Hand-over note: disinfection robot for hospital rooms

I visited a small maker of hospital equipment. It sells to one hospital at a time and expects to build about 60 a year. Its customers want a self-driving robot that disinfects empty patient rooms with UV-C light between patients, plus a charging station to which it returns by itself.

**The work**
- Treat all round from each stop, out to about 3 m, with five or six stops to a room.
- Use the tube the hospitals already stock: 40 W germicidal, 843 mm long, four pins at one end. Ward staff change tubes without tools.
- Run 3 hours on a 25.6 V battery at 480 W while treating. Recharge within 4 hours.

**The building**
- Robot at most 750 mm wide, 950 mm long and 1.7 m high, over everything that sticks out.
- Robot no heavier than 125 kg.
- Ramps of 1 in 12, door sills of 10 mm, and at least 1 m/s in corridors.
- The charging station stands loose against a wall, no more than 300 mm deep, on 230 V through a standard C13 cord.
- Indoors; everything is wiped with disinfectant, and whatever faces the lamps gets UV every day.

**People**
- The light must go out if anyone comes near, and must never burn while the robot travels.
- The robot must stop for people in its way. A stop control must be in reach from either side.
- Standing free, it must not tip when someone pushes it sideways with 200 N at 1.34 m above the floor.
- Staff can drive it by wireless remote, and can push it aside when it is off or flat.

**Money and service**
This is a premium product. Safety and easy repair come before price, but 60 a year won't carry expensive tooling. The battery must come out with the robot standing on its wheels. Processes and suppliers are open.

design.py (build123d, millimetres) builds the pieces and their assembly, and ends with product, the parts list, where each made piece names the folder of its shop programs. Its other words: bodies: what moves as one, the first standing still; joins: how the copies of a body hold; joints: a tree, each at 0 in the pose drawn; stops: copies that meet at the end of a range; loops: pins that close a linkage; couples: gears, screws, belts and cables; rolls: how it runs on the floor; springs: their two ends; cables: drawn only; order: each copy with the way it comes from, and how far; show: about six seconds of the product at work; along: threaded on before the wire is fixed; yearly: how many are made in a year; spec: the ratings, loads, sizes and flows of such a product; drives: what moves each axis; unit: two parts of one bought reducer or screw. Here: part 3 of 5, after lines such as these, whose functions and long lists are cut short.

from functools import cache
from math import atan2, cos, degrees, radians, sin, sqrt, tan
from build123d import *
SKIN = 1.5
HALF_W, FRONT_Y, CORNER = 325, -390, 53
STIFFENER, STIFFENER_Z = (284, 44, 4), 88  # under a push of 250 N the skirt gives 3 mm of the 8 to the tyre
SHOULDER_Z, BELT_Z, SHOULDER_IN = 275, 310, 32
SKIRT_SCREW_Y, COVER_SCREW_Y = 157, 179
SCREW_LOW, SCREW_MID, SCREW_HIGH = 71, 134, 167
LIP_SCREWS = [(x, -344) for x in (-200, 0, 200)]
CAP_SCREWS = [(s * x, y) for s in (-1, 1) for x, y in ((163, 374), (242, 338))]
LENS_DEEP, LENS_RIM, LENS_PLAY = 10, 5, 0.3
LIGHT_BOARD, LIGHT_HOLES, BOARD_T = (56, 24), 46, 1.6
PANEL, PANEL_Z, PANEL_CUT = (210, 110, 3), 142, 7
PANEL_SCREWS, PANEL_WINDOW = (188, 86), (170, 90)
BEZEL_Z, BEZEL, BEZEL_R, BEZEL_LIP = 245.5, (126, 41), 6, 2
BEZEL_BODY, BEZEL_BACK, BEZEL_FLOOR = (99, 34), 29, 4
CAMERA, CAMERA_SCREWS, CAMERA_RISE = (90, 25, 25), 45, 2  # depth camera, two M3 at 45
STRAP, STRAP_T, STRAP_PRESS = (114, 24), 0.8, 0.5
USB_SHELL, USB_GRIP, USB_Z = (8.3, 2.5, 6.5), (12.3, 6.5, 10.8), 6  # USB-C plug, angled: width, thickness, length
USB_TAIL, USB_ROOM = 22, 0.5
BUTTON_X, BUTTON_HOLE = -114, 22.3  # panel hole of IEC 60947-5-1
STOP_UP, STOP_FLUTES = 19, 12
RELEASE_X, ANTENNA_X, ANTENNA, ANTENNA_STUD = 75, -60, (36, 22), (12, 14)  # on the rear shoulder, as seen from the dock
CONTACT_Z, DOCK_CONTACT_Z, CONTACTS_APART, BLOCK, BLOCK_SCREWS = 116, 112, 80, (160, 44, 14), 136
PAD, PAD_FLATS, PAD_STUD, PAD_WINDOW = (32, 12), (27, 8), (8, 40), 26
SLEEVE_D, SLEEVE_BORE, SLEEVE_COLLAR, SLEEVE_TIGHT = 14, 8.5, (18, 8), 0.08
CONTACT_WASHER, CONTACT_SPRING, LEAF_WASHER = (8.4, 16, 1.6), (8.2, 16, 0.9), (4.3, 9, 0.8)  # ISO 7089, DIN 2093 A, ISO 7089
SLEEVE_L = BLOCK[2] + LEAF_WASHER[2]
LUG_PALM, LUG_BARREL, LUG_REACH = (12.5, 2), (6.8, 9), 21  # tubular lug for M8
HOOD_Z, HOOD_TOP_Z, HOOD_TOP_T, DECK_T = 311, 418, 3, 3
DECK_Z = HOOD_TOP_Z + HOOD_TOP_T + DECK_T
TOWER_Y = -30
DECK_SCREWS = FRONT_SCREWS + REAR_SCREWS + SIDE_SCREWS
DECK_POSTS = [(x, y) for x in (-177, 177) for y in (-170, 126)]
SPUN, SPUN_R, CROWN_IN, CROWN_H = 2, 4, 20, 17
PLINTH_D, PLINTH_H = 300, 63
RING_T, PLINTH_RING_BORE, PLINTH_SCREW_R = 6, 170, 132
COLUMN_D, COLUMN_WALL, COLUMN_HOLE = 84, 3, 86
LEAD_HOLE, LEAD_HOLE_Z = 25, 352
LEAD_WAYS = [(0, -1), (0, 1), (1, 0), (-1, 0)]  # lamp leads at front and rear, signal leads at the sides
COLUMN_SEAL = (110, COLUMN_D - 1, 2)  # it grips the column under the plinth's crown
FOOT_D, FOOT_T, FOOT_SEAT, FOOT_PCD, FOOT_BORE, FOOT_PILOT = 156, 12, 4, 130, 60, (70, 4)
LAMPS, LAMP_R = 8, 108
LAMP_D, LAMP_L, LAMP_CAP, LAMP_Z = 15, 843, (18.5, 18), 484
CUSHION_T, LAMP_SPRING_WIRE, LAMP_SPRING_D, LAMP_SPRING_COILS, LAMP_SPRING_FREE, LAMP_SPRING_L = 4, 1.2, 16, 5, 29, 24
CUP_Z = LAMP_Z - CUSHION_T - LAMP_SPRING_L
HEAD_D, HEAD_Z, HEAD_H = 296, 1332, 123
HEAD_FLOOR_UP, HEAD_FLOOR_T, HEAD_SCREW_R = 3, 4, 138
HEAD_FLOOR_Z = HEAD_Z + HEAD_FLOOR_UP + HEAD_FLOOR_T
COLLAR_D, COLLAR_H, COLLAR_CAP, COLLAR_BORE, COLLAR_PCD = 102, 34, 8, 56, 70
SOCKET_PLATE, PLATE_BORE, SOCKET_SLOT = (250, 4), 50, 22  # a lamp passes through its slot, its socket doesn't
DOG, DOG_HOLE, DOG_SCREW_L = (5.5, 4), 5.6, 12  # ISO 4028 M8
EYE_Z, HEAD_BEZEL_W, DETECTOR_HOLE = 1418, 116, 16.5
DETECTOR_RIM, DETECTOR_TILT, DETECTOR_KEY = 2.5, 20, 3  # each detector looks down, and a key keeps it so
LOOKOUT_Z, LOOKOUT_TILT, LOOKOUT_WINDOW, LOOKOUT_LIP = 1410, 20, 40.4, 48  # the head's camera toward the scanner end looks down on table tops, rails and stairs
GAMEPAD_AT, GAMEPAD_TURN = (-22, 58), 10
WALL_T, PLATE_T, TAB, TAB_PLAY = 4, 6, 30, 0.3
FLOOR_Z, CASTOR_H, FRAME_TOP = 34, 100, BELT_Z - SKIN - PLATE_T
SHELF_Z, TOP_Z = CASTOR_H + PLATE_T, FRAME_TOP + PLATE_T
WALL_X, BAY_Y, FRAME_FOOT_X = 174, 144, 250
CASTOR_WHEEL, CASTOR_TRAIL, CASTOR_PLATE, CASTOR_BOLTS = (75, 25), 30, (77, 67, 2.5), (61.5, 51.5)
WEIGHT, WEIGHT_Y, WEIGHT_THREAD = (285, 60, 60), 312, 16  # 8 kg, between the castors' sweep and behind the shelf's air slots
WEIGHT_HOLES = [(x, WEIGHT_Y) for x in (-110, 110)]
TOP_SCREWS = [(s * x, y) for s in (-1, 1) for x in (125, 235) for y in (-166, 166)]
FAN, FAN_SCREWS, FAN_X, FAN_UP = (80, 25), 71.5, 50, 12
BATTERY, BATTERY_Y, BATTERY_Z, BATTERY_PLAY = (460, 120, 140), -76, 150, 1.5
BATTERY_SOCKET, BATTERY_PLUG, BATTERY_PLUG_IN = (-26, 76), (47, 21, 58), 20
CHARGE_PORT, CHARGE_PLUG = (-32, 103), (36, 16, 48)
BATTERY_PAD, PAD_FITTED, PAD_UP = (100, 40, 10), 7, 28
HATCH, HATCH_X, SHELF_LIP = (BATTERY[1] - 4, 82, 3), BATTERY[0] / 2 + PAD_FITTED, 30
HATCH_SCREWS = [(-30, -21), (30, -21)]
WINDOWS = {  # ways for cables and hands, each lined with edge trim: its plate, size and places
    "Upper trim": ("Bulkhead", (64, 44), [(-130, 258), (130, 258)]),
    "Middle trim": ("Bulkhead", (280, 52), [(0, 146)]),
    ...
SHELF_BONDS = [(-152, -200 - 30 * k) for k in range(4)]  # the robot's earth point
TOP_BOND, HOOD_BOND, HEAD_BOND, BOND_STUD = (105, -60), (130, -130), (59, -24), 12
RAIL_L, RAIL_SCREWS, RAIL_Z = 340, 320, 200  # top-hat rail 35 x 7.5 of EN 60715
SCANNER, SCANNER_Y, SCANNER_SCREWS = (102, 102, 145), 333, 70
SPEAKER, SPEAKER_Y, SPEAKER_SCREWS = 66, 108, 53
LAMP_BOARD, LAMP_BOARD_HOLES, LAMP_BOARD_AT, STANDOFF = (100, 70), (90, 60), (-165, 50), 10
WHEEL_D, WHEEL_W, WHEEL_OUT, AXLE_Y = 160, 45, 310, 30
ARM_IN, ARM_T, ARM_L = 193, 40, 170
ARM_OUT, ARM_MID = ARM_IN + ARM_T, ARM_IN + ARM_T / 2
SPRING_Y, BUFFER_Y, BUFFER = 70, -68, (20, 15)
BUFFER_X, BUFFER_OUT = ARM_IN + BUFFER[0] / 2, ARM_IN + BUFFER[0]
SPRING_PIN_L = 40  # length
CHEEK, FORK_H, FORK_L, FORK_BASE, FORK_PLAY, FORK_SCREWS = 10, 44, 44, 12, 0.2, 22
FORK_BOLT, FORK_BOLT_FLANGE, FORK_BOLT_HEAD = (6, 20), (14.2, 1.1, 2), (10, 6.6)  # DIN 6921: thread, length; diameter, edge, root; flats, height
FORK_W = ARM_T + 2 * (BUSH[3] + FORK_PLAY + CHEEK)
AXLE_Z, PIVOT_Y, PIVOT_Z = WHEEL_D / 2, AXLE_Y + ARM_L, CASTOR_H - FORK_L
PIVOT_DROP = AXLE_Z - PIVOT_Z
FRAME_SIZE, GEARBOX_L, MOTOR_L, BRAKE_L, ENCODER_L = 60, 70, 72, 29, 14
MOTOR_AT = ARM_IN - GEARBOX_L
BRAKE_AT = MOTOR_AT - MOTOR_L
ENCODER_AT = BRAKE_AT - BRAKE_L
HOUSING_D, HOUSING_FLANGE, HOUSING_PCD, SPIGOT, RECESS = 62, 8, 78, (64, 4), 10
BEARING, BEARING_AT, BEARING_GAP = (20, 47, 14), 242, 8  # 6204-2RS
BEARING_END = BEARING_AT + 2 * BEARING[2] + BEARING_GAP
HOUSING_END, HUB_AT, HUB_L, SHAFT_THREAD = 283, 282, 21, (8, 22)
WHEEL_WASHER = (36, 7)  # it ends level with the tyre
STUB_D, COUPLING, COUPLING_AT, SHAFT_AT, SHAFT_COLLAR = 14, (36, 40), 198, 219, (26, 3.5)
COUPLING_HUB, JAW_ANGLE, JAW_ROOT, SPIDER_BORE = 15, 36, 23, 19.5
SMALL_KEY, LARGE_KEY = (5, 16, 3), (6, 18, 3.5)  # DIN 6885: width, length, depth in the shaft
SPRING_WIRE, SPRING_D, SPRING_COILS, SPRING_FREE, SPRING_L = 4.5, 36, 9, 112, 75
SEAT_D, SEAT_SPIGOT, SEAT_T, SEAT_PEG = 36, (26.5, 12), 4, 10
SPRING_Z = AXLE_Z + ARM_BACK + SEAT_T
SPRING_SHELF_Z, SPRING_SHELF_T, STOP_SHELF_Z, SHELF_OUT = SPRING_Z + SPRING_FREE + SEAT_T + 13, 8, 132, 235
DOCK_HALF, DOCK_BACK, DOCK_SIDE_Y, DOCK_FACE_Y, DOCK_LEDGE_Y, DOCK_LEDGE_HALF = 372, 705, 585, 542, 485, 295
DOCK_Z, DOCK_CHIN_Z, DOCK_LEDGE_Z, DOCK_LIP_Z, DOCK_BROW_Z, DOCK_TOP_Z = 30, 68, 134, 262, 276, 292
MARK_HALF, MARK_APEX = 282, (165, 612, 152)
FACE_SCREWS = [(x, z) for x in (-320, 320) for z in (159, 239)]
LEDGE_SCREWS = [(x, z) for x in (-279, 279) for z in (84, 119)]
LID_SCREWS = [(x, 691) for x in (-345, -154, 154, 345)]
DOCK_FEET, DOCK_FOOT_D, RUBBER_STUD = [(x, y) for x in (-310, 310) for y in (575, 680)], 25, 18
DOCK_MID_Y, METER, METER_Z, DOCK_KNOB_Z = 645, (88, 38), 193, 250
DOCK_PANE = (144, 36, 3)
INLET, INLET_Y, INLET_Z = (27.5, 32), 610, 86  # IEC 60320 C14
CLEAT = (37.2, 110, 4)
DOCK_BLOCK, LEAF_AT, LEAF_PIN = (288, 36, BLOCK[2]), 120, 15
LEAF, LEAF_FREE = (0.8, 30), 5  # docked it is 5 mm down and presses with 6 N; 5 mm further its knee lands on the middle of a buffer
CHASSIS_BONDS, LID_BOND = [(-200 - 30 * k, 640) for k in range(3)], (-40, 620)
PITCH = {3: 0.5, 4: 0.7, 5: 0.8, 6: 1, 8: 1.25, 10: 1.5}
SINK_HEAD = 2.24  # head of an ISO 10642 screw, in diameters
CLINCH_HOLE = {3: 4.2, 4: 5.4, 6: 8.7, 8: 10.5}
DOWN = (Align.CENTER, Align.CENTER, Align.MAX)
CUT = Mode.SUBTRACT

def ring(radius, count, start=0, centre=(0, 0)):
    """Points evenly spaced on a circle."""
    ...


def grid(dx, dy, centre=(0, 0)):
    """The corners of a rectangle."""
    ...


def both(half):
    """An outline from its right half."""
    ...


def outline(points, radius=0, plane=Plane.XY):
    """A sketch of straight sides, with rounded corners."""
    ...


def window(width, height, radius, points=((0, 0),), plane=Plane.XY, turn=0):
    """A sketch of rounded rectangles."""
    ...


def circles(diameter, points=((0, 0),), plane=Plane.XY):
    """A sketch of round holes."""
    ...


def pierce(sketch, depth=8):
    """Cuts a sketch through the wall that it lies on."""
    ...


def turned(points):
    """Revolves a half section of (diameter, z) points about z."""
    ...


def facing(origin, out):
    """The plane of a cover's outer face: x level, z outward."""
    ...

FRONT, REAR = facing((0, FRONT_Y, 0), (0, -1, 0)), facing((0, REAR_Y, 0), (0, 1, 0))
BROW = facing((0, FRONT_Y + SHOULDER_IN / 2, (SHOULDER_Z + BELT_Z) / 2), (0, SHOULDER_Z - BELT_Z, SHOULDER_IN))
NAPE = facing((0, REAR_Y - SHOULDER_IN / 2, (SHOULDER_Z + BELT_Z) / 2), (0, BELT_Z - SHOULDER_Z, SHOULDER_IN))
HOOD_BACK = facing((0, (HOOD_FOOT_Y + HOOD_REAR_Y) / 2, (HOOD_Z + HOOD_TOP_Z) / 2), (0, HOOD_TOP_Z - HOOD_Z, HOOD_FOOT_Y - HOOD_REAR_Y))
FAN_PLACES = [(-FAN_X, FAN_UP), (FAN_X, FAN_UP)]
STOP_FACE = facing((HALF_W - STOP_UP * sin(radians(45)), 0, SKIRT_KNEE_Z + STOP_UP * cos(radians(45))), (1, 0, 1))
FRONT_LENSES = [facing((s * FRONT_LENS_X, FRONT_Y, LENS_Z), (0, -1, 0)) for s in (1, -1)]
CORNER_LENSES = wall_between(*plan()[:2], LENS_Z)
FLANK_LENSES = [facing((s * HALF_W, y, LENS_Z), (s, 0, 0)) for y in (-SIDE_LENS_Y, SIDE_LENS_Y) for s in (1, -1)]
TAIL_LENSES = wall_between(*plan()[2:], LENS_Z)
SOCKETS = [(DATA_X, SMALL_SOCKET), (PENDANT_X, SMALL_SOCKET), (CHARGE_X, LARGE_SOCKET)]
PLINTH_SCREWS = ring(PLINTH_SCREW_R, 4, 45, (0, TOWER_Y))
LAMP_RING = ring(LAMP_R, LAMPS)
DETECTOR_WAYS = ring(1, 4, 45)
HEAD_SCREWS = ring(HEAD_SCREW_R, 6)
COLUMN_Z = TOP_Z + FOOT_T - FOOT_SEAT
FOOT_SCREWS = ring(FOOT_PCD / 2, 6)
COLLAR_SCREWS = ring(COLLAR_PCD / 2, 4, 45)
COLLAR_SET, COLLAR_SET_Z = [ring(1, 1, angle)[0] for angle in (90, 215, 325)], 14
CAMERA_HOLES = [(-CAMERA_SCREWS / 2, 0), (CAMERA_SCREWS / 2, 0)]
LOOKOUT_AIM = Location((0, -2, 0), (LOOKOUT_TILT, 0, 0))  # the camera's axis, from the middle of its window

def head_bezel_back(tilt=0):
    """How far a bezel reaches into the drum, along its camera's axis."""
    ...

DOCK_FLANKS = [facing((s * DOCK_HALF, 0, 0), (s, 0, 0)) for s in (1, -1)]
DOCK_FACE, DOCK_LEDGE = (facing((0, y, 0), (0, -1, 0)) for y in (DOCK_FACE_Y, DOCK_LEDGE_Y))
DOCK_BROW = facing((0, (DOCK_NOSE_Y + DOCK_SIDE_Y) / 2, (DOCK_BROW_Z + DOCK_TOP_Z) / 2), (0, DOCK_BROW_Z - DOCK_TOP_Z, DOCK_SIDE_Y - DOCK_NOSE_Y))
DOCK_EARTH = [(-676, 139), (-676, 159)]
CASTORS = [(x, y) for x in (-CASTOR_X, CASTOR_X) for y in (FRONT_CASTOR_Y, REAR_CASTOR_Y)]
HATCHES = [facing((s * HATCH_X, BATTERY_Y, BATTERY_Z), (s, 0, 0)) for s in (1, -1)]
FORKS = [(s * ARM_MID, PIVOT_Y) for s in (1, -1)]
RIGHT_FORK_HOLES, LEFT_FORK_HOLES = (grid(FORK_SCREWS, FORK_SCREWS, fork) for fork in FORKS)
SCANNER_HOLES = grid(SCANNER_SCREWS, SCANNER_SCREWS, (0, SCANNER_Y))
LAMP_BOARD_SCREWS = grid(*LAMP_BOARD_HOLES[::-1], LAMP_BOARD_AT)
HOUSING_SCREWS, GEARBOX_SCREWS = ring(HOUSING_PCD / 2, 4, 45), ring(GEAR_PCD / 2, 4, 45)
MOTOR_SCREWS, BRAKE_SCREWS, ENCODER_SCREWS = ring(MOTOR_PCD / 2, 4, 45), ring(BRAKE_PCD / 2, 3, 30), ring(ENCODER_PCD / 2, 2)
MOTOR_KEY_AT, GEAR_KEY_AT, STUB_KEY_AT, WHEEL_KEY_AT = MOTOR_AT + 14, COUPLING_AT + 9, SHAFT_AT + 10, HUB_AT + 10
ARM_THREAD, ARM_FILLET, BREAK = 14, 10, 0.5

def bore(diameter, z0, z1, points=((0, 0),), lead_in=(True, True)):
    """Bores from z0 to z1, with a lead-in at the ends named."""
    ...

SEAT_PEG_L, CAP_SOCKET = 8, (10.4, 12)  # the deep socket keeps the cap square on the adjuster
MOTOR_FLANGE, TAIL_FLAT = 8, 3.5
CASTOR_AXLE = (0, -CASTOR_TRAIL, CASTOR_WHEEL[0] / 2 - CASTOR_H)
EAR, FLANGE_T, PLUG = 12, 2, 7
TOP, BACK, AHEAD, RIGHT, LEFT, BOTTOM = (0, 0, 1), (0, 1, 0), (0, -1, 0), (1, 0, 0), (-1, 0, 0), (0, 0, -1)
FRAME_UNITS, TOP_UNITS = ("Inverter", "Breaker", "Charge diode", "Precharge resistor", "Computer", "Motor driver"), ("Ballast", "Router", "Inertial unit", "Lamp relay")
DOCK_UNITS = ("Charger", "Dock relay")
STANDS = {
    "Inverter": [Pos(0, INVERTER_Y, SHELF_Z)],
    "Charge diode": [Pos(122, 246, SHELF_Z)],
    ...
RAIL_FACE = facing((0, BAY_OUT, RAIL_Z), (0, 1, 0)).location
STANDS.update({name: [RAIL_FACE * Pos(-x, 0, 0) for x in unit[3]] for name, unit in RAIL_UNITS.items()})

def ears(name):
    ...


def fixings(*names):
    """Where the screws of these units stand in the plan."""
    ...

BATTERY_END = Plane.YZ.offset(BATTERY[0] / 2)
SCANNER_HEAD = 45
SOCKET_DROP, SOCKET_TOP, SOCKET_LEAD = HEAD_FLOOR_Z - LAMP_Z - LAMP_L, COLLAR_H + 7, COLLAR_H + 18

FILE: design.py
CAMERA_END = Plane.YZ.offset(CAMERA[0] / 2)


def camera_face(inset, z):
    return window(CAMERA[0] - 2 * inset, CAMERA[1] - 2 * inset, CAMERA[1] / 2 - inset - 0.1, plane=Plane.XY.offset(z))


@cache
def make_camera_case():
    with BuildPart() as case:
        extrude(camera_face(0, 0), CAMERA[2])
        extrude(camera_face(2, CAMERA[2]), -2, mode=CUT)
        extrude(circles(3, CAMERA_HOLES), 5, mode=CUT)
        extrude(window(*USB_SHELL[:2], 1.2, [(0, USB_Z)], CAMERA_END), -USB_SHELL[2], mode=CUT)
    return case.part


@cache
def make_camera_plug():
    """The strap's leg keeps it in its socket."""
    with BuildPart() as plug:
        extrude(window(*USB_SHELL[:2], 1.2, [(0, USB_Z)], CAMERA_END), -USB_SHELL[2])
        extrude(window(USB_GRIP[0] / 2 + USB_TAIL, USB_GRIP[1], 2, [((USB_GRIP[0] / 2 - USB_TAIL) / 2, USB_Z)], CAMERA_END), USB_GRIP[2])
    return plug.part


@cache
def make_camera_glass():
    with BuildPart() as glass:
        extrude(camera_face(2, CAMERA[2] - 2), 1.8)
        pierce(circles(8, [(x, 0) for x in (-32, -14, 18, 33)], Plane.XY.offset(CAMERA[2])), 0.8)
    return glass.part


DETECTOR_LENS, DETECTOR_AIM = (9, 3), Location((0, 0, DETECTOR_RIM), (DETECTOR_TILT, 0, 0))


@cache
def make_detector():
    with BuildPart() as body:
        turned([(0, -22), (13, -22), (13, -14), (16, -14), (16, 0), (21, 0), (19, DETECTOR_RIM), (0, DETECTOR_RIM)])
        extrude(circles(DETECTOR_KEY - 0.3, [(0, -DETECTOR_HOLE / 2)]), 0.2 - SPUN)
        pierce(circles(DETECTOR_LENS[0], plane=Plane(DETECTOR_AIM)), DETECTOR_LENS[1])
    return body.part


@cache
def make_detector_lens():
    d, deep = DETECTOR_LENS
    with BuildPart() as dome:
        extrude(circles(d, plane=Plane.XY.offset(-deep)), deep + d / 2)
        fillet(dome.edges().group_by(Axis.Z)[-1], 3.5)
    return dome.part


BUTTON_TAIL = [(0, -19), (19, -19), (21, -17), (20, -17), (20, -14), (22, -14)]


@cache
def make_stop_body():
    with BuildPart() as body:
        turned([*BUTTON_TAIL, (22, 0), (29, 0), (29, 5), (27, 6), (18.2, 6), (18.2, -6), (0, -6)])
    return body.part


@cache
def make_stop_head():
    with BuildPart() as head:
        turned([(0, -1), (18, -1), (18, 11), (30, 11), (30, 26), (0, 26)])
        fillet(head.edges().group_by(Axis.Z)[-1], 4)
        extrude(circles(5, ring(16.8, STOP_FLUTES, 15), Plane.XY.offset(16)), 10, mode=CUT)
    return head.part


@cache
def make_contacts():
    with BuildPart() as block:
        extrude(window(29, 29, 2), -6)
        extrude(window(20, 36, 1, plane=Plane.XY.offset(-6)), -26)
        bore(20.1, -3, 0, lead_in=(False, False))
        bore(21.1, -5.1, -2.95, lead_in=(False, False))
    return block.part


@cache
def make_stop_legend():
    with BuildPart() as plate:
        extrude(window(34, 34, 2), 1)
        extrude(circles(34, [(0, 17)]), 1)
        extrude(window(34, 20, 2, [(0, 9)]), 1)
        pierce(circles(BUTTON_HOLE))
    return plate.part


@cache
def make_power_button():
    with BuildPart() as body:
        turned([(0, -30), (18, -30), (18, -16), (22, -16), (22, 0), (30, 0), (28, 2.5), (19, 2.5), (19, 0), (20, 0), (20, -2), (0, -2)])
    return body.part


@cache
def make_power_face():
    with BuildPart() as face:
        turned([(0, -2), (20, -2), (20, 0), (19, 0), (19, 2.4), (18, 2.8), (0, 2.8)])
    return face.part


@cache
def make_socket_shell(flange, screws, barrel, height):
    with BuildPart() as shell:
        extrude(window(flange, flange, 3), FLANGE_T)
        turned([(0, -14), (barrel, -14), (barrel, 0), (barrel + 3, 0), (barrel + 3, height), (0, height)])
        extrude(circles(barrel - 1, plane=Plane.XY.offset(FLANGE_T)), height, mode=CUT)
        pierce(circles(3.2, grid(screws, screws)))
    return shell.part


@cache
def make_socket_insert(barrel, height, poles):
    with BuildPart() as insert:
        extrude(circles(barrel - 1, plane=Plane.XY.offset(FLANGE_T)), height - FLANGE_T)
        pierce(circles(2.5, ring(barrel / 5, poles), Plane.XY.offset(height)), 3)
    return insert.part


GRIP_X, GRIP_W, GRIP_TIP, GAMEPAD_BACK, GAMEPAD_H, GAMEPAD_SEAM = 58, 30, -37, 54, 53, 37
GAMEPAD_STICKS = [(-23, 0), (23, 0)]


def gamepad_form():
    """The gamepad's whole body: two arched grips, the bridge between them, and the turrets of the sticks."""
    with BuildPart() as form:
        with BuildSketch(*(Plane.YZ.offset(s * GRIP_X) for s in (-1, 1))) as side:
            Polygon((GRIP_TIP, 0), (GAMEPAD_BACK - 6, 0), (GAMEPAD_BACK, GAMEPAD_H), (GRIP_TIP, GAMEPAD_H), align=None)
            fillet(side.vertices().group_by(Axis.Y)[-1].sort_by(Axis.X)[0], 46)
            fillet(side.vertices().sort_by(Axis.X)[-1], 10)
        extrude(amount=GRIP_W / 2, both=True)
        fillet([e for e in form.edges().filter_by(Plane.YZ) if e.center().Z > 1], 8)
        extrude(outline([(0, 14), (GAMEPAD_BACK - 8, 10), (GAMEPAD_BACK - 4, GAMEPAD_H - 4), (0, GAMEPAD_H - 4)], 8, Plane.YZ), GRIP_X, both=True)
        extrude(circles(32, GAMEPAD_STICKS, Plane.XY.offset(16)), GAMEPAD_H - 16)
        extrude(circles(9, ring(9, 4, 0, (52, 30)) + ring(7, 4, 0, (-52, 30)), Plane.XY.offset(GAMEPAD_H + 2)), -10)
    return form.part


def gamepad_split():
    """The room of the lower shell, which rises into each grip."""
    with BuildPart() as room:
        extrude(outline([(GRIP_TIP + 10, -40), (GAMEPAD_BACK - 6, -40), (GAMEPAD_BACK - 6, GAMEPAD_H - 6), (GRIP_TIP + 10, GAMEPAD_H - 6)], 34, Plane.YZ), 2 * GRIP_X, both=True)
        Box(2 * GRIP_X - GRIP_W - 2, 4 * GAMEPAD_BACK, 4 * GAMEPAD_H, mode=CUT)
        with Locations((0, GAMEPAD_BACK, GAMEPAD_SEAM)):
            Box(4 * GRIP_X, GAMEPAD_BACK + 20, GAMEPAD_H, align=DOWN)
            Box(2 * GRIP_X - GRIP_W - 1, 4 * GAMEPAD_BACK, GAMEPAD_H, align=DOWN)
    return room.part


@cache
def make_gamepad_body():
    with BuildPart() as body:
        add(gamepad_form())
        add(gamepad_split(), mode=Mode.INTERSECT)
    return body.part


@cache
def make_gamepad_top():
    with BuildPart() as top:
        add(gamepad_form())
        add(gamepad_split(), mode=CUT)
    return top.part


@cache
def make_gamepad_stick():
    with BuildPart() as stick:
        turned([(0, 0), (14, 0), (9, 2), (8, 7), (20, 8), (20, 11), (12, 14), (0, 14)])
    return stick.part


@cache
def make_release_switch():
    """The button lies sunk in its guard."""
    with BuildPart() as body:
        turned([*BUTTON_TAIL, (22, 0), (30, 0), (30, 14), (29, 15), (24, 15), (24, 8), (22, 8), (22, 10), (0, 10)])
    return body.part


@cache
def make_selector():
    with BuildPart() as body:
        turned([*BUTTON_TAIL, (22, 0), (30, 0), (30, 9), (23, 10), (23, 13), (0, 13)])
        extrude(window(7, 28, 2, plane=Plane.XY.offset(13), turn=45), 14)
    return body.part


def snap_in(face, body, deep):
    """A case that snaps into a panel: its rim, its body, and a barb on each side."""
    extrude(window(*face, 2), 3)
    extrude(window(*body, 1), -deep)
    x = body[0] / 2
    extrude(outline(both([(x + 0.8, -SKIN - 0.05), (x - 1, -9)]), plane=Plane.XZ), 5, both=True)


@cache
def make_meter():
    with BuildPart() as meter:
        snap_in(METER, (METER[0] - 6, METER[1] - 6), 22)
        pierce(window(METER[0] - 10, METER[1] - 10, 1, plane=Plane.XY.offset(3)), 0.8)
    return meter.part


@cache
def make_inlet():
    with BuildPart() as inlet:
        snap_in((INLET[0] + 3.5, INLET[1] + 4), (INLET[0] - 0.4, INLET[1] - 0.4), 26)
        extrude(window(23, 16, 3, plane=Plane.XY.offset(3)), -17, mode=CUT)
    return inlet.part


@cache
def make_cord_connector():
    with BuildPart() as plug:
        extrude(window(23.1, 16, 3), -17)  # IEC 60320 C13, a push fit in its inlet
        loft([window(28, 22, 4), window(22, 18, 4, plane=Plane.XY.offset(26)), window(11, 11, 4, plane=Plane.XY.offset(50))], ruled=True)
    return plug.part


@cache
def make_mains_plug():
    with BuildPart() as plug:
        turned([(0, 0), (37, 0), (37, 22), (22, 34), (11, 56), (0, 56)])
        extrude(circles(4.8, ring(9.5, 2)), -19)
    return plug.part


# Standard fasteners


def drive_socket(size, top):
    with BuildSketch(Plane.XY.offset(top)) as hexagon:
        RegularPolygon(size / 2, 6, major_radius=False)
    extrude(hexagon.sketch, -0.5 * size, mode=CUT)


@cache
def make_screw(standard, d, length):
    shank = [(0, -length), (d - 0.6, -length), (d, 0.3 - length)]
    with BuildPart() as screw:
        if standard == "ISO4762":
            head = {3: 5.5, 4: 7, 5: 8.5, 6: 10, 8: 13}[d]
            turned([*shank, (d, 0), (head, 0), (head, 0.9 * d), (head - 0.2 * d, d), (0, d)])
            drive_socket(0.8 * d, d)
        elif standard == "ISO7380":
            head = {3: 5.7, 4: 7.6, 5: 9.5, 6: 10.5, 8: 14}[d]
            turned([*shank, (d, 0), (head, 0), (head, 0.08 * d), (0.8 * head, 0.36 * d), (0.8 * d, 0.55 * d), (0, 0.55 * d)])
            drive_socket(0.6 * d, 0.55 * d)
        elif standard == "FLANGED":
            turned([*shank, (d, 0), (2.35 * d, 0), (2.35 * d, 0.15 * d), (1.8 * d, 0.2 * d), (1.4 * d, 0.42 * d), (0.8 * d, 0.55 * d), (0, 0.55 * d)])
            drive_socket(0.6 * d, 0.55 * d)
        elif standard == "ISO10642":
            turned([*shank, (d, -0.62 * d), (SINK_HEAD * d, 0), (0, 0)])
            drive_socket(0.6 * d, 0)
        elif standard == "ISO4028":
            turned([(0, -length), (DOG[0] - 0.6, -length), (DOG[0], 0.3 - length), (DOG[0], DOG[1] - length), (d, DOG[1] - length), (d, 0), (0, 0)])
            drive_socket(0.5 * d, 0)
        elif standard == "TAPPING":
            turned([(0, -length), (0.6, -length), (d, 0.8 * d - length), (d, 0), (5.5, 0), (5.5, 1.4), (3.6, 2.4), (0, 2.4)])
        else:
            turned([*shank, (d, 0), (0, 0)])
            with BuildSketch():
                RegularPolygon(0.8 * d, 6, major_radius=False)
            extrude(amount=0.64 * d)
    return screw.part


@cache
def make_fork_bolt():
    (d, length), (flange, edge, root), (flats, height) = FORK_BOLT, FORK_BOLT_FLANGE, FORK_BOLT_HEAD
    with BuildPart() as bolt:
        turned([(0, -length), (d - 2 * BREAK, -length), (d, BREAK - length), (d, 0), (flange, 0), (flange, edge), (flats - 1, root), (0, root)])
        with BuildSketch():
            RegularPolygon(flats / 2, 6, major_radius=False)
        extrude(amount=height)
    return bolt.part


@cache
def make_nut(d, flats, height):
    with BuildPart() as nut:
        with BuildSketch():
            RegularPolygon(flats / 2, 6, major_radius=False)
            Circle(d / 2, mode=CUT)
        extrude(amount=height)
    return nut.part


@cache
def make_lock_nut(d, flats, height, collar):
    with BuildPart() as nut:
        add(make_nut(d, flats, height))
        turned([(d, height), (0.94 * flats, height), (0.8 * flats, height + collar), (d, height + collar)])
    return nut.part


@cache
def make_weld_stud():
    with BuildPart() as stud:
        turned([(0, 0), (5.5, 0), (5.5, 1), (4, 1), (4, BOND_STUD), (0, BOND_STUD)])
    return stud.part


@cache
def make_clinch_nut(d):
    body, height = {3: (6.3, 1.5), 4: (7.9, 2), 6: (11, 4), 8: (12.7, 5.5)}[d]
    with BuildPart() as nut:
        turned([(d, -0.9), (CLINCH_HOLE[d], -0.9), (CLINCH_HOLE[d], 0), (body, 0), (body, height), (d, height)])
    return nut.part


@cache
def make_standoff():
    with BuildPart() as standoff:
        with BuildSketch():
            RegularPolygon(2.75, 6, major_radius=False)
        extrude(amount=STANDOFF)
        extrude(circles(3), -6)
        extrude(circles(3, plane=Plane.XY.offset(STANDOFF)), -7, mode=CUT)
    return standoff.part


# Where each copy stands

FLIP = Rot(180, 0, 0)
SIDES = (1, -1)
MODULES = [Location((0, AXLE_Y, AXLE_Z), (0, s * 90, 0)) for s in SIDES]
TOWER = Pos(0, TOWER_Y, 0)
PLATE_Z = HEAD_FLOOR_Z + COLLAR_H + SOCKET_PLATE[1]
LIGHTS = [p.location * Pos(0, 0, -LENS_DEEP - BOARD_T) for p in FRONT_LENSES + CORNER_LENSES + FLANK_LENSES + TAIL_LENSES]
# Two cameras look toward the black panel's end; two more look the way that the robot travels, over the scanner and from the head
BEZELS = [FRONT.location * Pos(0, BEZEL_Z, 0), facing((0, TOWER_Y - HEAD_D / 2, EYE_Z), AHEAD).location,
          REAR.location * Pos(0, BEZEL_Z, 0), facing((0, TOWER_Y + HEAD_D / 2, LOOKOUT_Z), BACK).location]
BASE_SEAT = Pos(0, CAMERA_RISE, -BEZEL_BACK)
STRAPS = [BEZELS[0] * BASE_SEAT, BEZELS[1] * Pos(0, 0, -head_bezel_back()), BEZELS[2] * BASE_SEAT, BEZELS[3] * LOOKOUT_AIM * Pos(0, 0, -head_bezel_back(LOOKOUT_TILT))]
DETECTORS = [facing((x * HEAD_D / 2, TOWER_Y + y * HEAD_D / 2, EYE_Z), (x, y, 0)).location for x, y in DETECTOR_WAYS]
STOPS = [Rot(0, 0, a) * STOP_FACE.location for a in (0, 180)]
FANS = [HOOD_BACK.location * Pos(*p, -SKIN) * FLIP for p in FAN_PLACES]
BROW_SOCKETS = [BROW.location * Pos(x, 0, 0) for x, _ in SOCKETS]
DOCK_SOCKET = DOCK_FLANKS[1].location * Pos(-DOCK_MID_Y - 12, DOCK_KNOB_Z, 0)
SELECTOR, DOCK_INLET = (DOCK_FLANKS[0].location * Pos(y, z, 0) for y, z in ((DOCK_MID_Y, DOCK_KNOB_Z), (INLET_Y, INLET_Z)))
BLOCKS = [REAR.location * Pos(0, CONTACT_Z, 0), DOCK_LEDGE.location * Pos(0, DOCK_CONTACT_Z, 0)]
BLOCK_STUDS, BLOCK_HOLES = ([(s * apart / 2, 0) for s in SIDES] for apart in (CONTACTS_APART, BLOCK_SCREWS))
GAMEPAD = Location((GAMEPAD_AT[0], TOWER_Y + GAMEPAD_AT[1], HEAD_Z + HEAD_H), (0, 0, GAMEPAD_TURN))
PANEL_AT = FRONT.location * Pos(0, PANEL_Z, 0)
POWER_AT = BROW.location * Pos(BUTTON_X, 0, 0)
WORLD = Location()
SPRINGS = [(s * ARM_MID, AXLE_Y + SPRING_Y) for s in SIDES]
BUFFERS = [(s * BUFFER_X, AXLE_Y + BUFFER_Y) for s in SIDES]
ADJUSTER_L = 90
RELEASE_AT, ANTENNA_AT = (NAPE.location * Pos(x, 0, 0) for x in (RELEASE_X, ANTENNA_X))
LAMP_PLACES = [TOWER * at for at in PolarLocations(LAMP_R, LAMPS)]
BATTERY_AT = Pos(0, BATTERY_Y, BATTERY_Z)
BATTERY_FACE, HATCH_FACES = BATTERY_AT * BATTERY_END.location, [plane.location for plane in HATCHES]


def on(frames, z=0, points=((0, 0),), turn=WORLD):
    """Places at points in one or several frames, z above them."""
    return [frame * Pos(*p, z) * turn for frame in (frames if isinstance(frames, list) else [frames]) for p in points]


def flank(y, z):
    return [facing((s * HALF_W, y, z), (s, 0, 0)).location for s in SIDES]


def sideways(z, thickness):
    """A shelf on the right, and the same one turned over on the left."""
    return [Pos(0, 0, z), Pos(0, 0, z + thickness) * Rot(0, 180, 0)]


def keyed(key, shaft, z):
    return [m * Plane((shaft / 2 - key[2], 0, z), (0, 0, 1), (1, 0, 0)).location for m in MODULES]


def screwed(*names):
    return [at for name in names for at in on(STANDS[name], FLANGE_T, ears(name))]


WALL_PLANES = [Plane.YZ.offset(WALL_X).location, Plane.YZ.offset(-WALL_X - WALL_T).location]
PIVOTS = [m * Location((s * PIVOT_DROP, ARM_L, 0), (0, 0, -s * 90)) for m, s in zip(MODULES, SIDES)]
PLATES = {"Bulkhead": [Rot(0, 0, a) * facing((0, BAY_Y, 0), BACK).location for a in (0, 180)], "Frame wall": WALL_PLANES, "Top plate": on(WORLD, FRAME_TOP)}
LEAVES = [BLOCKS[1] * Location((s * LEAF_AT, 0, SLEEVE_L), (0, 0, 90 + 90 * s)) for s in SIDES]
TERMINALS = [BLOCKS[0] * Location((*p, 0), (0, 0, 90 - 90 * s)) for p, s in zip(BLOCK_STUDS, SIDES)] + on(LEAVES, -SLEEVE_L)
LUGS = on(TERMINALS, -SLEEVE_COLLAR[1], turn=FLIP)
SOCKET_HOLES = [at for frame, (_, size) in zip([*BROW_SOCKETS, DOCK_SOCKET], [*SOCKETS, SOCKETS[2]]) for at in on(frame, 0, grid(size[1], size[1]))]
# Each earth wire has a screw or a stud of its own, with a toothed washer on bare metal
BOND_SCREWS = on(WORLD, SHELF_Z, SHELF_BONDS) + on(WORLD, TOP_Z, [TOP_BOND]) + on(TOWER, PLATE_Z, [HEAD_BOND])
BOND_STUDS = [("Hood top-1", Pos(*HOOD_BOND, HOOD_TOP_Z) * FLIP), *(("Dock chassis-1", Pos(*p, DOCK_Z + SKIN)) for p in CHASSIS_BONDS),
              ("Dock ledge-1", facing((CHASSIS_BONDS[0][0], DOCK_LEDGE_Y + SKIN, DOCK_CONTACT_Z), BACK).location),
              ("Dock face-1", facing((15 - MARK_APEX[0], MARK_APEX[1] + SKIN, MARK_APEX[2]), BACK).location),
              ("Dock lid-1", Pos(*LID_BOND, DOCK_TOP_Z - SKIN) * FLIP)]
STUDS = [at for _, at in BOND_STUDS]
AT = {
    **STANDS,
    **{name: on(PLATES[plate], 0, points) for name, (plate, _, points) in WINDOWS.items()},
    "Bond screw": on(BOND_SCREWS, 0.5), "Bond stud": STUDS, "Bond washer": BOND_SCREWS + on(STUDS, 1), "Bond nut": on(STUDS, 1.5),
    "Cleat nut": on(WORLD, FRAME_TOP - WALL_T, sorted(TOP_SCREWS, key=lambda p: -p[1]), FLIP), "Column nut": on(TOWER, FRAME_TOP, FOOT_SCREWS, FLIP),
    "Floor plate": on(WORLD, FLOOR_Z - PLATE_T), "Frame wall": WALL_PLANES, "Bulkhead": [WORLD, Rot(0, 0, 180)],
    "Front shelf": on(WORLD, CASTOR_H), "Rear shelf": on(WORLD, CASTOR_H),
    "Front gusset": [Rot(0, 0, 180) * p for p in WALL_PLANES[::-1]], "Rear gusset": WALL_PLANES,
    "Spring shelf": sideways(SPRING_SHELF_Z, SPRING_SHELF_T), "Stop shelf": sideways(STOP_SHELF_Z, PLATE_T),
    "Buffer": on(WORLD, FLOOR_Z, BUFFERS) + on(WORLD, STOP_SHELF_Z, BUFFERS, FLIP),
    "Right swing arm": on(MODULES[0], ARM_IN), "Left swing arm": on(MODULES[1], ARM_IN), "Pivot fork": on(PIVOTS, ARM_MID), "Pivot pin": PIVOTS[:1],
    "Cross pin": on(WORLD, PIVOT_Z + SPRING_PIN_L / 2, FORKS),
    "Pivot bush": [at for fork in on(PIVOTS, ARM_MID) for at in on([fork * FLIP, fork], CHEEK - FORK_W / 2)],
    "Fork screw": on(WORLD, SHELF_Z, RIGHT_FORK_HOLES), "Fork bolt": on(WORLD, SHELF_Z, LEFT_FORK_HOLES),
    "Counterweight": on(WORLD, CASTOR_H, [(0, WEIGHT_Y)]), "Weight screw": on(WORLD, SHELF_Z, WEIGHT_HOLES),
    "Gearbox case": on(MODULES, MOTOR_AT), "Gearbox input": on(MODULES, MOTOR_AT), "Gearbox output": on(MODULES, MOTOR_AT),
    "Gearbox screw": on(MODULES, ARM_OUT - RECESS, GEARBOX_SCREWS), "Gearbox key": keyed(SMALL_KEY, STUB_D, GEAR_KEY_AT),
    "Motor case": on(MODULES, BRAKE_AT), "Motor stator": on(MODULES, BRAKE_AT), "Motor rotor": on(MODULES, BRAKE_AT),
    "Motor screw": on(MODULES, MOTOR_AT - MOTOR_FLANGE, MOTOR_SCREWS, FLIP), "Motor key": keyed(SMALL_KEY, STUB_D, MOTOR_KEY_AT),
    "Brake body": on(MODULES, ENCODER_AT), "Brake disc": on(MODULES, ENCODER_AT), "Brake screw": on(MODULES, ENCODER_AT, BRAKE_SCREWS, FLIP),

    "Encoder body": on(MODULES, ENCODER_AT - ENCODER_L), "Encoder disc": on(MODULES, ENCODER_AT - ENCODER_L),
    "Encoder screw": on(MODULES, ENCODER_AT - ENCODER_L, ENCODER_SCREWS, FLIP),
    "Coupling": [at for m in MODULES for at in on(m, COUPLING_AT) + on(m, COUPLING_AT + COUPLING[1], turn=FLIP)],
    "Coupling spider": on(MODULES, COUPLING_AT + COUPLING_HUB), "Wheel shaft": on(MODULES, SHAFT_AT),
    "Shaft key": keyed(SMALL_KEY, STUB_D, STUB_KEY_AT), "Wheel key": keyed(LARGE_KEY, BEARING[0], WHEEL_KEY_AT),
    "Bearing housing": on(MODULES, ARM_OUT), "Housing screw": on(MODULES, ARM_OUT + HOUSING_FLANGE, HOUSING_SCREWS),
    **{name: [m * Pos(0, 0, z) for m in MODULES for z in (BEARING_AT, BEARING_END - BEARING[2])] for name in ("Bearing inner ring", "Bearing outer ring")},
    "Inner spacer": on(MODULES, BEARING_AT + BEARING[2]), "Outer spacer": on(MODULES, BEARING_AT + BEARING[2]),
    "Bore circlip": on(MODULES, BEARING_END + 0.05), "Wheel spacer": on(MODULES, BEARING_END),
    "Tyre": on(MODULES, WHEEL_OUT - WHEEL_W), "Wheel centre": on(MODULES, WHEEL_OUT - WHEEL_W),
    "Wheel washer": on(MODULES, HUB_AT + HUB_L), "Wheel screw": on(MODULES, HUB_AT + HUB_L + WHEEL_WASHER[1]),
    "Spring seat": on(WORLD, SPRING_Z, SPRINGS), "Spring": on(WORLD, SPRING_Z, SPRINGS), "Spring cap": on(WORLD, SPRING_Z + SPRING_L, SPRINGS),
    "Spring adjuster": on(WORLD, SPRING_Z + SPRING_L + SEAT_T - CAP_SOCKET[1] + ADJUSTER_L, SPRINGS), "Adjuster nut": on(WORLD, SPRING_SHELF_Z + SPRING_SHELF_T, SPRINGS),
    "Castor plate": on(WORLD, CASTOR_H, CASTORS), "Castor fork": on(WORLD, CASTOR_H, CASTORS),
    "Castor wheel": on(WORLD, CASTOR_H, CASTORS, Location(CASTOR_AXLE, (0, 90, 0))),
    "Castor screw": on(on(WORLD, CASTOR_H, CASTORS), -CASTOR_PLATE[2], grid(*CASTOR_BOLTS), FLIP), "Castor nut": on(on(WORLD, SHELF_Z, CASTORS), 0, grid(*CASTOR_BOLTS)),
    "Speaker": on(WORLD, FLOOR_Z, [(0, SPEAKER_Y)]), "Speaker screw": on(WORLD, FLOOR_Z + FLANGE_T, grid(SPEAKER_SCREWS, SPEAKER_SCREWS, (0, SPEAKER_Y))),
    "Post": on(WORLD, TOP_Z, DECK_POSTS), "Unit screw": screwed(*FRAME_UNITS, *TOP_UNITS),
    "Battery shelf": [WORLD], "Battery hatch": HATCH_FACES, "Hatch screw": on(HATCH_FACES, HATCH[2], HATCH_SCREWS), "Battery pad": on(HATCH_FACES, 0, [(0, PAD_UP)]),
    "Battery": [BATTERY_AT], "Battery plug": on(BATTERY_FACE, 0, [BATTERY_SOCKET]), "Charge plug": on(BATTERY_FACE, 0, [CHARGE_PORT]),
    "Release switch": [RELEASE_AT], "Release nut": on(RELEASE_AT, -SKIN, turn=FLIP), "Release contacts": on(RELEASE_AT, -14, turn=Rot(0, 0, 90)),
    "Antenna": [ANTENNA_AT], "Antenna nut": on(ANTENNA_AT, -SKIN, turn=FLIP),
    "Fan frame": FANS, "Fan rotor": FANS, "Fan screw": on(FANS, -SKIN, grid(FAN_SCREWS, FAN_SCREWS), FLIP), "Fan nut": on(FANS, FAN[1], grid(FAN_SCREWS, FAN_SCREWS)),
    "Rail": [RAIL_FACE], "Rail screw": on(RAIL_FACE, 1, [(s * RAIL_SCREWS / 2, 0) for s in SIDES]),
    "Top plate": on(WORLD, FRAME_TOP), "Top plate screw": on(WORLD, TOP_Z, TOP_SCREWS), "Post screw": on(WORLD, FRAME_TOP, DECK_POSTS, FLIP),
    "Scanner": on(WORLD, FRAME_TOP, [(0, SCANNER_Y)]), "Scanner window": on(WORLD, FRAME_TOP - SCANNER[2] + SCANNER_HEAD, [(0, SCANNER_Y)]),
    "Scanner screw": on(WORLD, TOP_Z, SCANNER_HOLES),
    "Standoff": on(WORLD, TOP_Z, LAMP_BOARD_SCREWS), "Lamp board": on(WORLD, TOP_Z + STANDOFF, [LAMP_BOARD_AT], Rot(0, 0, 90)),
    "Board screw": on(WORLD, TOP_Z + STANDOFF + BOARD_T, LAMP_BOARD_SCREWS),
    "Column foot": on(TOWER, TOP_Z), "Column": on(TOWER, COLUMN_Z), "Foot screw": on(TOWER, TOP_Z + FOOT_T, FOOT_SCREWS),
    "Grommet": [facing((0, TOWER_Y, LEAD_HOLE_Z), (*way, 0)).location for way in LEAD_WAYS],
    "Front cover": [WORLD], "Side skirt": [WORLD, Rot(0, 0, 180)], "Rear cover": [WORLD], "Rear cap": on(WORLD, TOP_Z), "Rear apron": [WORLD], "Scanner ledge": [WORLD],
    "Skirt stiffener": on(flank(0, STIFFENER_Z), -SKIN - STIFFENER[2]),
    "Apron screw": flank(COVER_SCREW_Y, SCREW_LOW) + flank(COVER_SCREW_Y, SCREW_MID),
    "Cover screw": [at for y in (-COVER_SCREW_Y, -SKIRT_SCREW_Y, SKIRT_SCREW_Y) for z in (SCREW_LOW, SCREW_HIGH) for at in flank(y, z)] + flank(COVER_SCREW_Y, SCREW_HIGH),
    "Lip screw": on(WORLD, BELT_Z, LIP_SCREWS + CAP_SCREWS),
    "Right front lens": [FRONT_LENSES[0].location], "Left front lens": [FRONT_LENSES[1].location],
    "Corner lens": [p.location for p in CORNER_LENSES], "Side lens": [p.location for p in FLANK_LENSES + TAIL_LENSES],
    "Light board": LIGHTS, "Light screw": on(LIGHTS, 0, [(s * LIGHT_HOLES / 2, 0) for s in SIDES], FLIP),
    "Front panel": [PANEL_AT], "Panel screw": on(PANEL_AT, PANEL[2], grid(*PANEL_SCREWS)), "Panel nut": on(PANEL_AT, -SKIN, grid(*PANEL_SCREWS), FLIP),
    "Base bezel": BEZELS[::2], "Head bezel": BEZELS[1:2], "Lookout bezel": BEZELS[3:], "Camera strap": STRAPS[:3], "Lookout strap": STRAPS[3:],
    "Camera case": on(STRAPS, BEZEL_FLOOR), "Camera glass": on(STRAPS, BEZEL_FLOOR),
    "Camera screw": on(STRAPS, -STRAP_T, CAMERA_HOLES, FLIP), "Camera plug": on(STRAPS, BEZEL_FLOOR),
    "Power button": [POWER_AT], "Power button face": [POWER_AT], "Power button nut": on(POWER_AT, -SKIN, turn=FLIP),
    "Data socket": BROW_SOCKETS[:1], "Data insert": BROW_SOCKETS[:1], "Pendant socket": BROW_SOCKETS[1:2], "Pendant insert": BROW_SOCKETS[1:2],
    "Charge socket": [BROW_SOCKETS[2], DOCK_SOCKET], "Charge insert": [BROW_SOCKETS[2], DOCK_SOCKET],
    "Socket screw": on(SOCKET_HOLES, FLANGE_T), "Socket nut": on(SOCKET_HOLES, -SKIN, turn=FLIP),
    "Stop legend": STOPS, "Stop body": on(STOPS, 1), "Stop head": on(STOPS, 1), "Stop nut": on(STOPS, -SKIN, turn=FLIP), "Stop contacts": on(STOPS, -13, turn=Rot(0, 0, 90)),
    "Contact block": BLOCKS[:1], "Dock block": BLOCKS[1:], "Block screw": on(BLOCKS, -SKIN, BLOCK_HOLES, FLIP), "Charge pad": on(BLOCKS[0], SLEEVE_L, BLOCK_STUDS),
    "Contact sleeve": TERMINALS, "Contact lug": LUGS, "Contact washer": on(LUGS, LUG_PALM[1]), "Contact spring": on(LUGS, LUG_PALM[1] + CONTACT_WASHER[2]),
    "Contact nut": on(LUGS, LUG_PALM[1] + CONTACT_WASHER[2] + CONTACT_SPRING[2]), "Leaf washer": on(LEAVES, -LEAF_WASHER[2], [(-LEAF_PIN, 0)]),
    "Dock contact": LEAVES, "Contact screw": on(LEAVES, LEAF[0]), "Leaf screw": on(LEAVES, LEAF[0], [(-LEAF_PIN, 0)]), "Leaf buffer": on(BLOCKS[1], BLOCK[2], BLOCK_STUDS),
    "Hood front": [WORLD], "Hood side": [WORLD, Rot(0, 0, 180)], "Hood rear": [WORLD], "Hood top": on(WORLD, HOOD_TOP_Z),
    "Front deck": on(WORLD, DECK_Z - DECK_T), "Rear deck": on(WORLD, DECK_Z - DECK_T), "Deck screw": on(WORLD, DECK_Z, DECK_SCREWS),
    "Hood screw": on(WORLD, DECK_Z - DECK_T, DECK_POSTS), "Hood nut": on(WORLD, HOOD_TOP_Z - SKIN, DECK_SCREWS, FLIP),
    "Plinth": on(TOWER, DECK_Z + PLINTH_H, turn=Rot(0, 180, 0)), "Plinth ring": on(TOWER, DECK_Z), "Plinth screw": on(WORLD, HOOD_TOP_Z, PLINTH_SCREWS, FLIP),
    "Lamp support": on(TOWER, DECK_Z + RING_T, LAMP_RING), "Lamp spring": on(TOWER, CUP_Z, LAMP_RING), "Lamp cushion": on(TOWER, LAMP_Z - CUSHION_T, LAMP_RING),
    "Column seal": on(TOWER, DECK_Z + PLINTH_H - SPUN - COLUMN_SEAL[2]), "Deck sealant": [TOWER * Location((0, 0, DECK_Z - DECK_T), (0, 0, a)) for a in (0, 180)],
    "Lamp tube": on(LAMP_PLACES, LAMP_Z), "Lamp caps": on(LAMP_PLACES, LAMP_Z), "Lamp socket": on(LAMP_PLACES, HEAD_FLOOR_Z), "Lamp plug": on(LAMP_PLACES, HEAD_FLOOR_Z + SOCKET_TOP),
    "Head floor": on(TOWER, HEAD_FLOOR_Z - HEAD_FLOOR_T), "Column collar": on(TOWER, HEAD_FLOOR_Z),
    "Collar screw": [facing((0, TOWER_Y, HEAD_FLOOR_Z + COLLAR_SET_Z), (x, y, 0)).location * Pos(0, 0, COLUMN_D / 2 + DOG_SCREW_L - DOG[1]) for x, y in COLLAR_SET],
    "Socket plate": on(TOWER, PLATE_Z - SOCKET_PLATE[1]), "Plate grommet": on(TOWER, PLATE_Z - SOCKET_PLATE[1]),
    "Plate screw": on(TOWER, PLATE_Z, COLLAR_SCREWS), "Hub screw": screwed("Detector hub"),
    "Head drum": on(TOWER, HEAD_Z + HEAD_H, turn=Rot(0, 180, 0)), "Head ring": on(TOWER, HEAD_FLOOR_Z), "Head screw": on(TOWER, HEAD_FLOOR_Z - HEAD_FLOOR_T, HEAD_SCREWS, FLIP),
    "Motion detector": DETECTORS, "Detector lens": on(DETECTORS, turn=DETECTOR_AIM),
    "Detector nut": on(DETECTORS, sqrt((HEAD_D / 2 - SPUN) ** 2 - 9.5**2) - HEAD_D / 2, turn=FLIP * Rot(0, 0, 30)),
    "Gamepad body": [GAMEPAD], "Gamepad top": [GAMEPAD], "Gamepad stick": on(GAMEPAD, GAMEPAD_H, GAMEPAD_STICKS),
    "Dock chassis": [WORLD], "Dock right side": [WORLD], "Dock left side": [WORLD], "Dock lid": [WORLD], "Dock face": [WORLD], "Dock ledge": [WORLD],
    "Dock pane": on(DOCK_BROW.location, -SKIN - DOCK_PANE[2]),
    "Dock cleat": on(DOCK_FACE.location, -SKIN - CLEAT[2], [(s * FACE_SCREWS[2][0], (FACE_SCREWS[0][1] + FACE_SCREWS[1][1]) / 2) for s in SIDES]),
    "Dock nut": on(WORLD, DOCK_TOP_Z - 2 * SKIN, LID_SCREWS, FLIP) + on(WORLD, DOCK_Z, fixings(*DOCK_UNITS), FLIP) + on(DOCK_LEDGE.location, -2 * SKIN, LEDGE_SCREWS[::-1], FLIP),
    "Foot nut": on(WORLD, DOCK_Z + SKIN, DOCK_FEET), "Dock foot": on(WORLD, DOCK_Z, DOCK_FEET, FLIP), "Charger screw": screwed(*DOCK_UNITS),
    "Dock screw": on(DOCK_FACE.location, 0, FACE_SCREWS) + on(DOCK_LEDGE.location, 0, LEDGE_SCREWS) + on(WORLD, DOCK_TOP_Z, LID_SCREWS),
    "Earth screw": on(DOCK_FLANKS[1].location, 0, DOCK_EARTH), "Earth washer": on(DOCK_FLANKS[1].location, -SKIN, DOCK_EARTH, FLIP),
    "Earth nut": on(DOCK_FLANKS[1].location, -SKIN - 0.8, DOCK_EARTH, FLIP),
    "Meter": [plane.location * Pos(s * DOCK_MID_Y, METER_Z, 0) for s, plane in zip(SIDES, DOCK_FLANKS)],
    "Selector": [SELECTOR], "Selector nut": on(SELECTOR, -SKIN, turn=FLIP), "Selector contacts": on(SELECTOR, -14),
    "Mains inlet": [DOCK_INLET], "Cord connector": on(DOCK_INLET, 3), "Mains plug": [Location((60, 495, 18.5), (0, 90, 0))],
}


# Pieces

SCREWS = {
    "Fork screw": ("ISO10642", 6, 20),
    "Wheel screw": ("ISO10642", SHAFT_THREAD[0], 25),
    "Gearbox screw": ("ISO4762", 5, 40),
    "Motor screw": ("ISO4762", 5, 16),
    "Brake screw": ("ISO4762", 3, 35),
    "Encoder screw": ("ISO4762", 3, 20),
    "Housing screw": ("ISO4762", 6, 20),
    "Spring adjuster": ("ISO4017", 10, ADJUSTER_L),
    "Castor screw": ("ISO7380", 8, 20),
    "Weight screw": ("ISO7380", 8, 20),
    "Hatch screw": ("ISO7380", 6, 10),
    "Bond screw": ("ISO7380", 4, 6),
    "Leaf screw": ("ISO7380", 4, 10),
    "Speaker screw": ("ISO4762", 4, 8),
    "Unit screw": ("ISO4762", 4, 8),
    "Fan screw": ("ISO7380", 4, 35),
    "Rail screw": ("FLANGED", 4, 6),
    "Top plate screw": ("ISO7380", 6, 16),
    "Post screw": ("ISO10642", 6, 16),
    "Scanner screw": ("ISO10642", 5, 16),
    "Board screw": ("ISO7380", 3, 6),
    "Foot screw": ("ISO4762", 8, 25),
    "Apron screw": ("FLANGED", 4, 6),
    "Cover screw": ("FLANGED", 4, 6),
    "Lip screw": ("FLANGED", 4, 8),
    "Light screw": ("TAPPING", 2.9, 8),
    "Panel screw": ("ISO7380", 3, 6),
    "Camera screw": ("ISO4762", 3, 8),
    "Socket screw": ("ISO7380", 3, 6),
    "Block screw": ("ISO7380", 5, 12),
    "Contact screw": ("ISO7380", *PAD_STUD),
    "Deck screw": ("ISO10642", 3, 10),
    "Hood screw": ("ISO7380", 6, 16),
    "Plinth screw": ("ISO4762", 6, 12),
    "Collar screw": ("ISO4028", 8, DOG_SCREW_L),
    "Plate screw": ("ISO7380", 5, 12),
    "Hub screw": ("ISO4762", 4, 6),
    "Head screw": ("ISO7380", 4, 10),
    "Charger screw": ("ISO4762", 4, 8),
    "Dock screw": ("FLANGED", 4, 6),
    "Earth screw": ("ISO7380", 5, 10),
}
BLACK_SCREWS = ("Apron screw", "Cover screw", "Lip screw", "Panel screw", "Deck screw", "Hood screw", "Head screw", "Dock screw", "Earth screw", "Fan screw")
MADE = {
    "Floor plate": ("mild steel S235", "black paint"),
    "Frame wall": ("mild steel S235", "black paint"),
    "Bulkhead": ("mild steel S235", "black paint"),
    "Front shelf": ("mild steel S235", "black paint"),
    "Rear shelf": ("mild steel S235", "black paint"),
    "Front gusset": ("mild steel S235", "black paint"),
    "Rear gusset": ("mild steel S235", "black paint"),
    "Spring shelf": ("mild steel S235", "black paint"),
    "Stop shelf": ("mild steel S235", "black paint"),
    "Right swing arm": ("aluminium 6061-T6", "aluminium"),
    "Left swing arm": ("aluminium 6061-T6", "aluminium"),
    "Pivot fork": ("aluminium 6061-T6", "aluminium"),
    "Pivot pin": ("stainless steel 303", "stainless steel"),
    "Wheel shaft": ("steel C45", "blackened steel"),
    "Bearing housing": ("aluminium 6061-T6", "aluminium"),
    "Inner spacer": ("stainless steel 303", "stainless steel"),
    "Outer spacer": ("aluminium 6061-T6", "aluminium"),
    "Wheel spacer": ("stainless steel 303", "stainless steel"),
    "Wheel washer": ("stainless steel 303", "stainless steel"),
    "Spring seat": ("acetal (POM)", "black plastic"),
    "Spring": ("spring steel", "blackened steel"),
    "Spring cap": ("aluminium 6061-T6", "aluminium"),
    "Post": ("aluminium 6061-T6", "aluminium"),
    "Counterweight": ("mild steel S235", "black paint"),
    "Battery shelf": ("mild steel S235", "black paint"),
    "Battery hatch": ("mild steel S235", "black paint"),
    "Top plate": ("aluminium 5052-H32", "aluminium"),
    "Lamp board": ("FR4", "green"),
    "Column foot": ("aluminium 6061-T6", "aluminium"),
    "Column": ("aluminium 6061-T6", "polished aluminium"),
    "Front cover": ("steel DC01", "white paint"),
    "Side skirt": ("steel DC01", "white paint"),
    "Skirt stiffener": ("mild steel S235", "white paint"),
    "Rear cover": ("steel DC01", "white paint"),
    "Rear cap": ("steel DC01", "white paint"),
    "Rear apron": ("steel DC01", "white paint"),
    "Scanner ledge": ("steel DC01", "white paint"),
    "Right front lens": ("PC", "#454b59 plastic"),
    "Left front lens": ("PC", "#454b59 plastic"),
    "Corner lens": ("PC", "#454b59 plastic"),
    "Side lens": ("PC", "#454b59 plastic"),
    "Light board": ("FR4", "green"),
    "Front panel": ("acrylic", "black plastic"),
    "Base bezel": ("PA12", "black plastic"),
    "Head bezel": ("PA12", "black plastic"),
    "Lookout bezel": ("PA12", "black plastic"),
    "Camera strap": ("stainless steel 304", "stainless steel"),
    "Lookout strap": ("stainless steel 304", "stainless steel"),
    "Contact block": ("acetal (POM)", "black plastic"),
    "Dock block": ("acetal (POM)", "black plastic"),
    "Charge pad": ("brass C360", "nickel"),
    "Dock contact": ("phosphor bronze", "nickel"),
    "Hood front": ("steel DC01", "white paint"),
    "Hood side": ("steel DC01", "white paint"),
    "Hood rear": ("steel DC01", "white paint"),
    "Hood top": ("steel DC01", "white paint"),
    "Front deck": ("aluminium 5052-H32", "#2e2e30 paint"),
    "Rear deck": ("aluminium 5052-H32", "#2e2e30 paint"),
    "Plinth": ("aluminium 5052-H32", "#2e2e30 paint"),
    "Plinth ring": ("aluminium 5052-H32", "#2e2e30 paint"),
    "Lamp support": ("PTFE", "white plastic"),
    "Lamp cushion": ("silicone", "white rubber"),
    "Head floor": ("aluminium 5052-H32", "white paint"),
    "Column collar": ("aluminium 6061-T6", "white paint"),
    "Socket plate": ("aluminium 5052-H32", "aluminium"),
    "Head drum": ("aluminium 5052-H32", "white paint"),
    "Head ring": ("aluminium 5052-H32", "white paint"),
    "Dock chassis": ("steel DC01", "white paint"),
    "Dock right side": ("steel DC01", "white paint"),
    "Dock left side": ("steel DC01", "white paint"),
    "Dock cleat": ("steel DC01", "white paint"),
    "Dock face": ("steel DC01", "white paint"),
    "Dock ledge": ("steel DC01", "white paint"),
    "Dock lid": ("steel DC01", "white paint"),
    "Dock pane": ("acrylic", "black plastic"),
    "Contact sleeve": ("brass C360", "nickel"),
    "Lamp spring": ("stainless steel 304", "stainless steel"),
    "Column seal": ("rubber EPDM", "black rubber"),
}
GEARBOX = "planetary gearbox 60 mm, two stages, 15:1, 40 N m, greased and lip sealed"
MOTOR = "brushless servo motor 60 mm, 24 V 200 W, 0.64 N m, 3000 rpm, with Hall sensors and rear shaft"
BRAKE = "power-off holding brake for a 60 mm servo motor, 1 N m, 24 V, hub for an 8 mm shaft with a flat"
ENCODER = "incremental encoder, 2500 lines, 5 V, bore 8"
WHEEL = "polyurethane drive wheel 160 x 45, cast iron centre, keyed bore 20"
CASTOR = "industrial swivel castor, 100 high, plate 77 x 67, polyurethane wheel 75, 75 kg"
FILTER_FAN = "axial fan 80 x 80 x 25, 24 V 2.4 W, 64 m3/h, with filter grille"
LASER_SCANNER = "safety laser scanner, 270 degrees, 24 V 6 W"
DEPTH_CAMERA = "stereo depth camera 90 x 25 x 25, 87 by 58 degrees, USB, 5 V 3 W"
POWER_BUTTON = "panel push button 22 mm, momentary, flush, 2 NO, 5 A, lit 24 V"
DATA_SOCKET = "flanged data socket, 30 square, 4 poles"
PENDANT_SOCKET = "flanged circular socket size 20, 4 poles, 10 A"
CHARGE_SOCKET = "flanged circular socket size 24, 2 poles and a pilot contact, 25 A"
STOP_BUTTON = "compact emergency stop button, 22 mm hole, straight 30 mm head, twist release, 3 NC"
LAMP = "UV-C germicidal lamp T5, 843 mm, 40 W, four pins, ozone-free quartz"
DETECTOR = "passive infrared motion detector M16, keyed, 24 V, 130 degrees aimed 20 down, 5 m, two contacts that are closed only while it has power and sees no motion"
REMOTE = "wireless gamepad with its own cells"
SELECTOR_SWITCH = "panel selector switch 22 mm, 2 positions, maintained, 2 NO, 250 V 10 A"
RELEASE_SWITCH = "guarded push button 22 mm, momentary, 2 NO + 1 NC, 24 V 10 A"
DOME_ANTENNA = "panel dome antenna 2.4 and 5 GHz, M12 stud, with coaxial lead"
JAW_COUPLING = "backlash-free jaw coupling 36 x 40, keyed clamp hubs, bores 14, 16 N m rated, 32 peak"


def male(d, z0, z1, pitch=None):
    return {"male": True, "d": d, "pitch": pitch or PITCH[d], "from": [0, 0, z0], "to": [0, 0, z1]}


def female(d, z0, z1, points=((0, 0),), pitch=None):
    return [{"male": False, "d": d, "pitch": pitch or PITCH[d], "from": [*p, z0], "to": [*p, z1]} for p in points]


def bought(name, material=None, finish=None, grams=None, *threads):
    entry = {"bought": name, "material": material, "finish": finish, "grams": grams, "threads": list(threads)}
    return {key: value for key, value in entry.items() if value}


def screw_entry(name, standard, d, length):
    finish = "blackened steel" if name in BLACK_SCREWS else "zinc steel"
    if standard == "FLANGED":
        return bought(f"flanged button head screw ISO 7380-2, M{d} x {length}", "steel", finish, 1.2, male(d, 0, -length))
    if standard == "ISO4028":
        return bought(f"dog point set screw ISO 4028, M{d} x {length}", "steel", finish, 3, male(d, 0, DOG[1] - length))
    return bought(f"{standard} {'' if standard == 'TAPPING' else 'M'}{d}x{length}", finish=finish)


PIECES = {
    **{name: {"folder": name.lower().replace(" ", "_"), "material": material, "finish": finish} for name, (material, finish) in MADE.items()},
    **{name: screw_entry(name, *size) for name, size in SCREWS.items()},
    **{name: bought(f"rubber edge trim, {2 * sum(size)} long", "rubber", "black rubber", sum(size) / 20) for name, (_, size, _) in WINDOWS.items()},
    "Buffer": bought("rubber buffer 20 x 15, stud M6 x 6", "rubber", "black rubber", 12, male(6, 0, -PLATE_T)),
    "Leaf buffer": bought("rubber buffer 20 x 15, stud M6 x 18", "rubber", "black rubber", 14, male(6, 0, -RUBBER_STUD)),
    "Battery pad": bought("self-adhesive EPDM foam pad 100 x 40 x 10", "foam", "black rubber", 5),
    "Battery plug": bought("keyed two-pole battery plug, 120 A, touch-proof", "PC", "red plastic", 110),
    "Charge plug": bought("keyed two-pole charging plug, 50 A, touch-proof", "PC", "grey plastic", 45),
    "Coupling": bought(JAW_COUPLING, "steel", "blackened steel", 112),
    "Coupling spider": bought(JAW_COUPLING, "polyurethane", "red rubber", 4),
    "Contact lug": bought("bare ring terminal 10 mm2, M8", "copper", "tin", 5),
    "Camera plug": bought("USB-C plug, angled, moulded on a 4 mm cable, 3 A", "PVC", "black plastic", 4),
    "Lamp plug": bought("keyed four-pole plug, 600 V 2 A, crimped on its lead", "PA6", "white plastic", 3),
    "Deck sealant": bought("bead of black neutral silicone sealant", "silicone", "#2e2e30 rubber", 0.2),
    "Lamp relay": bought("force-guided safety relay, 24 V coil, 2 NO 250 V 16 A for ballast loads, 1 NC feedback", "PA6", "red plastic", 70),
    "Precharge resistor": bought("aluminium-housed precharge resistor, 10 ohm, pulse rated", "aluminium", "gold", 40),
    "Release switch": bought(RELEASE_SWITCH, "PA6", "black plastic", 19, male(22, 0, -14, 1.5)),
    "Release nut": bought(RELEASE_SWITCH, "PA6", "grey plastic", 3, *female(22, 0, 5, pitch=1.5)),
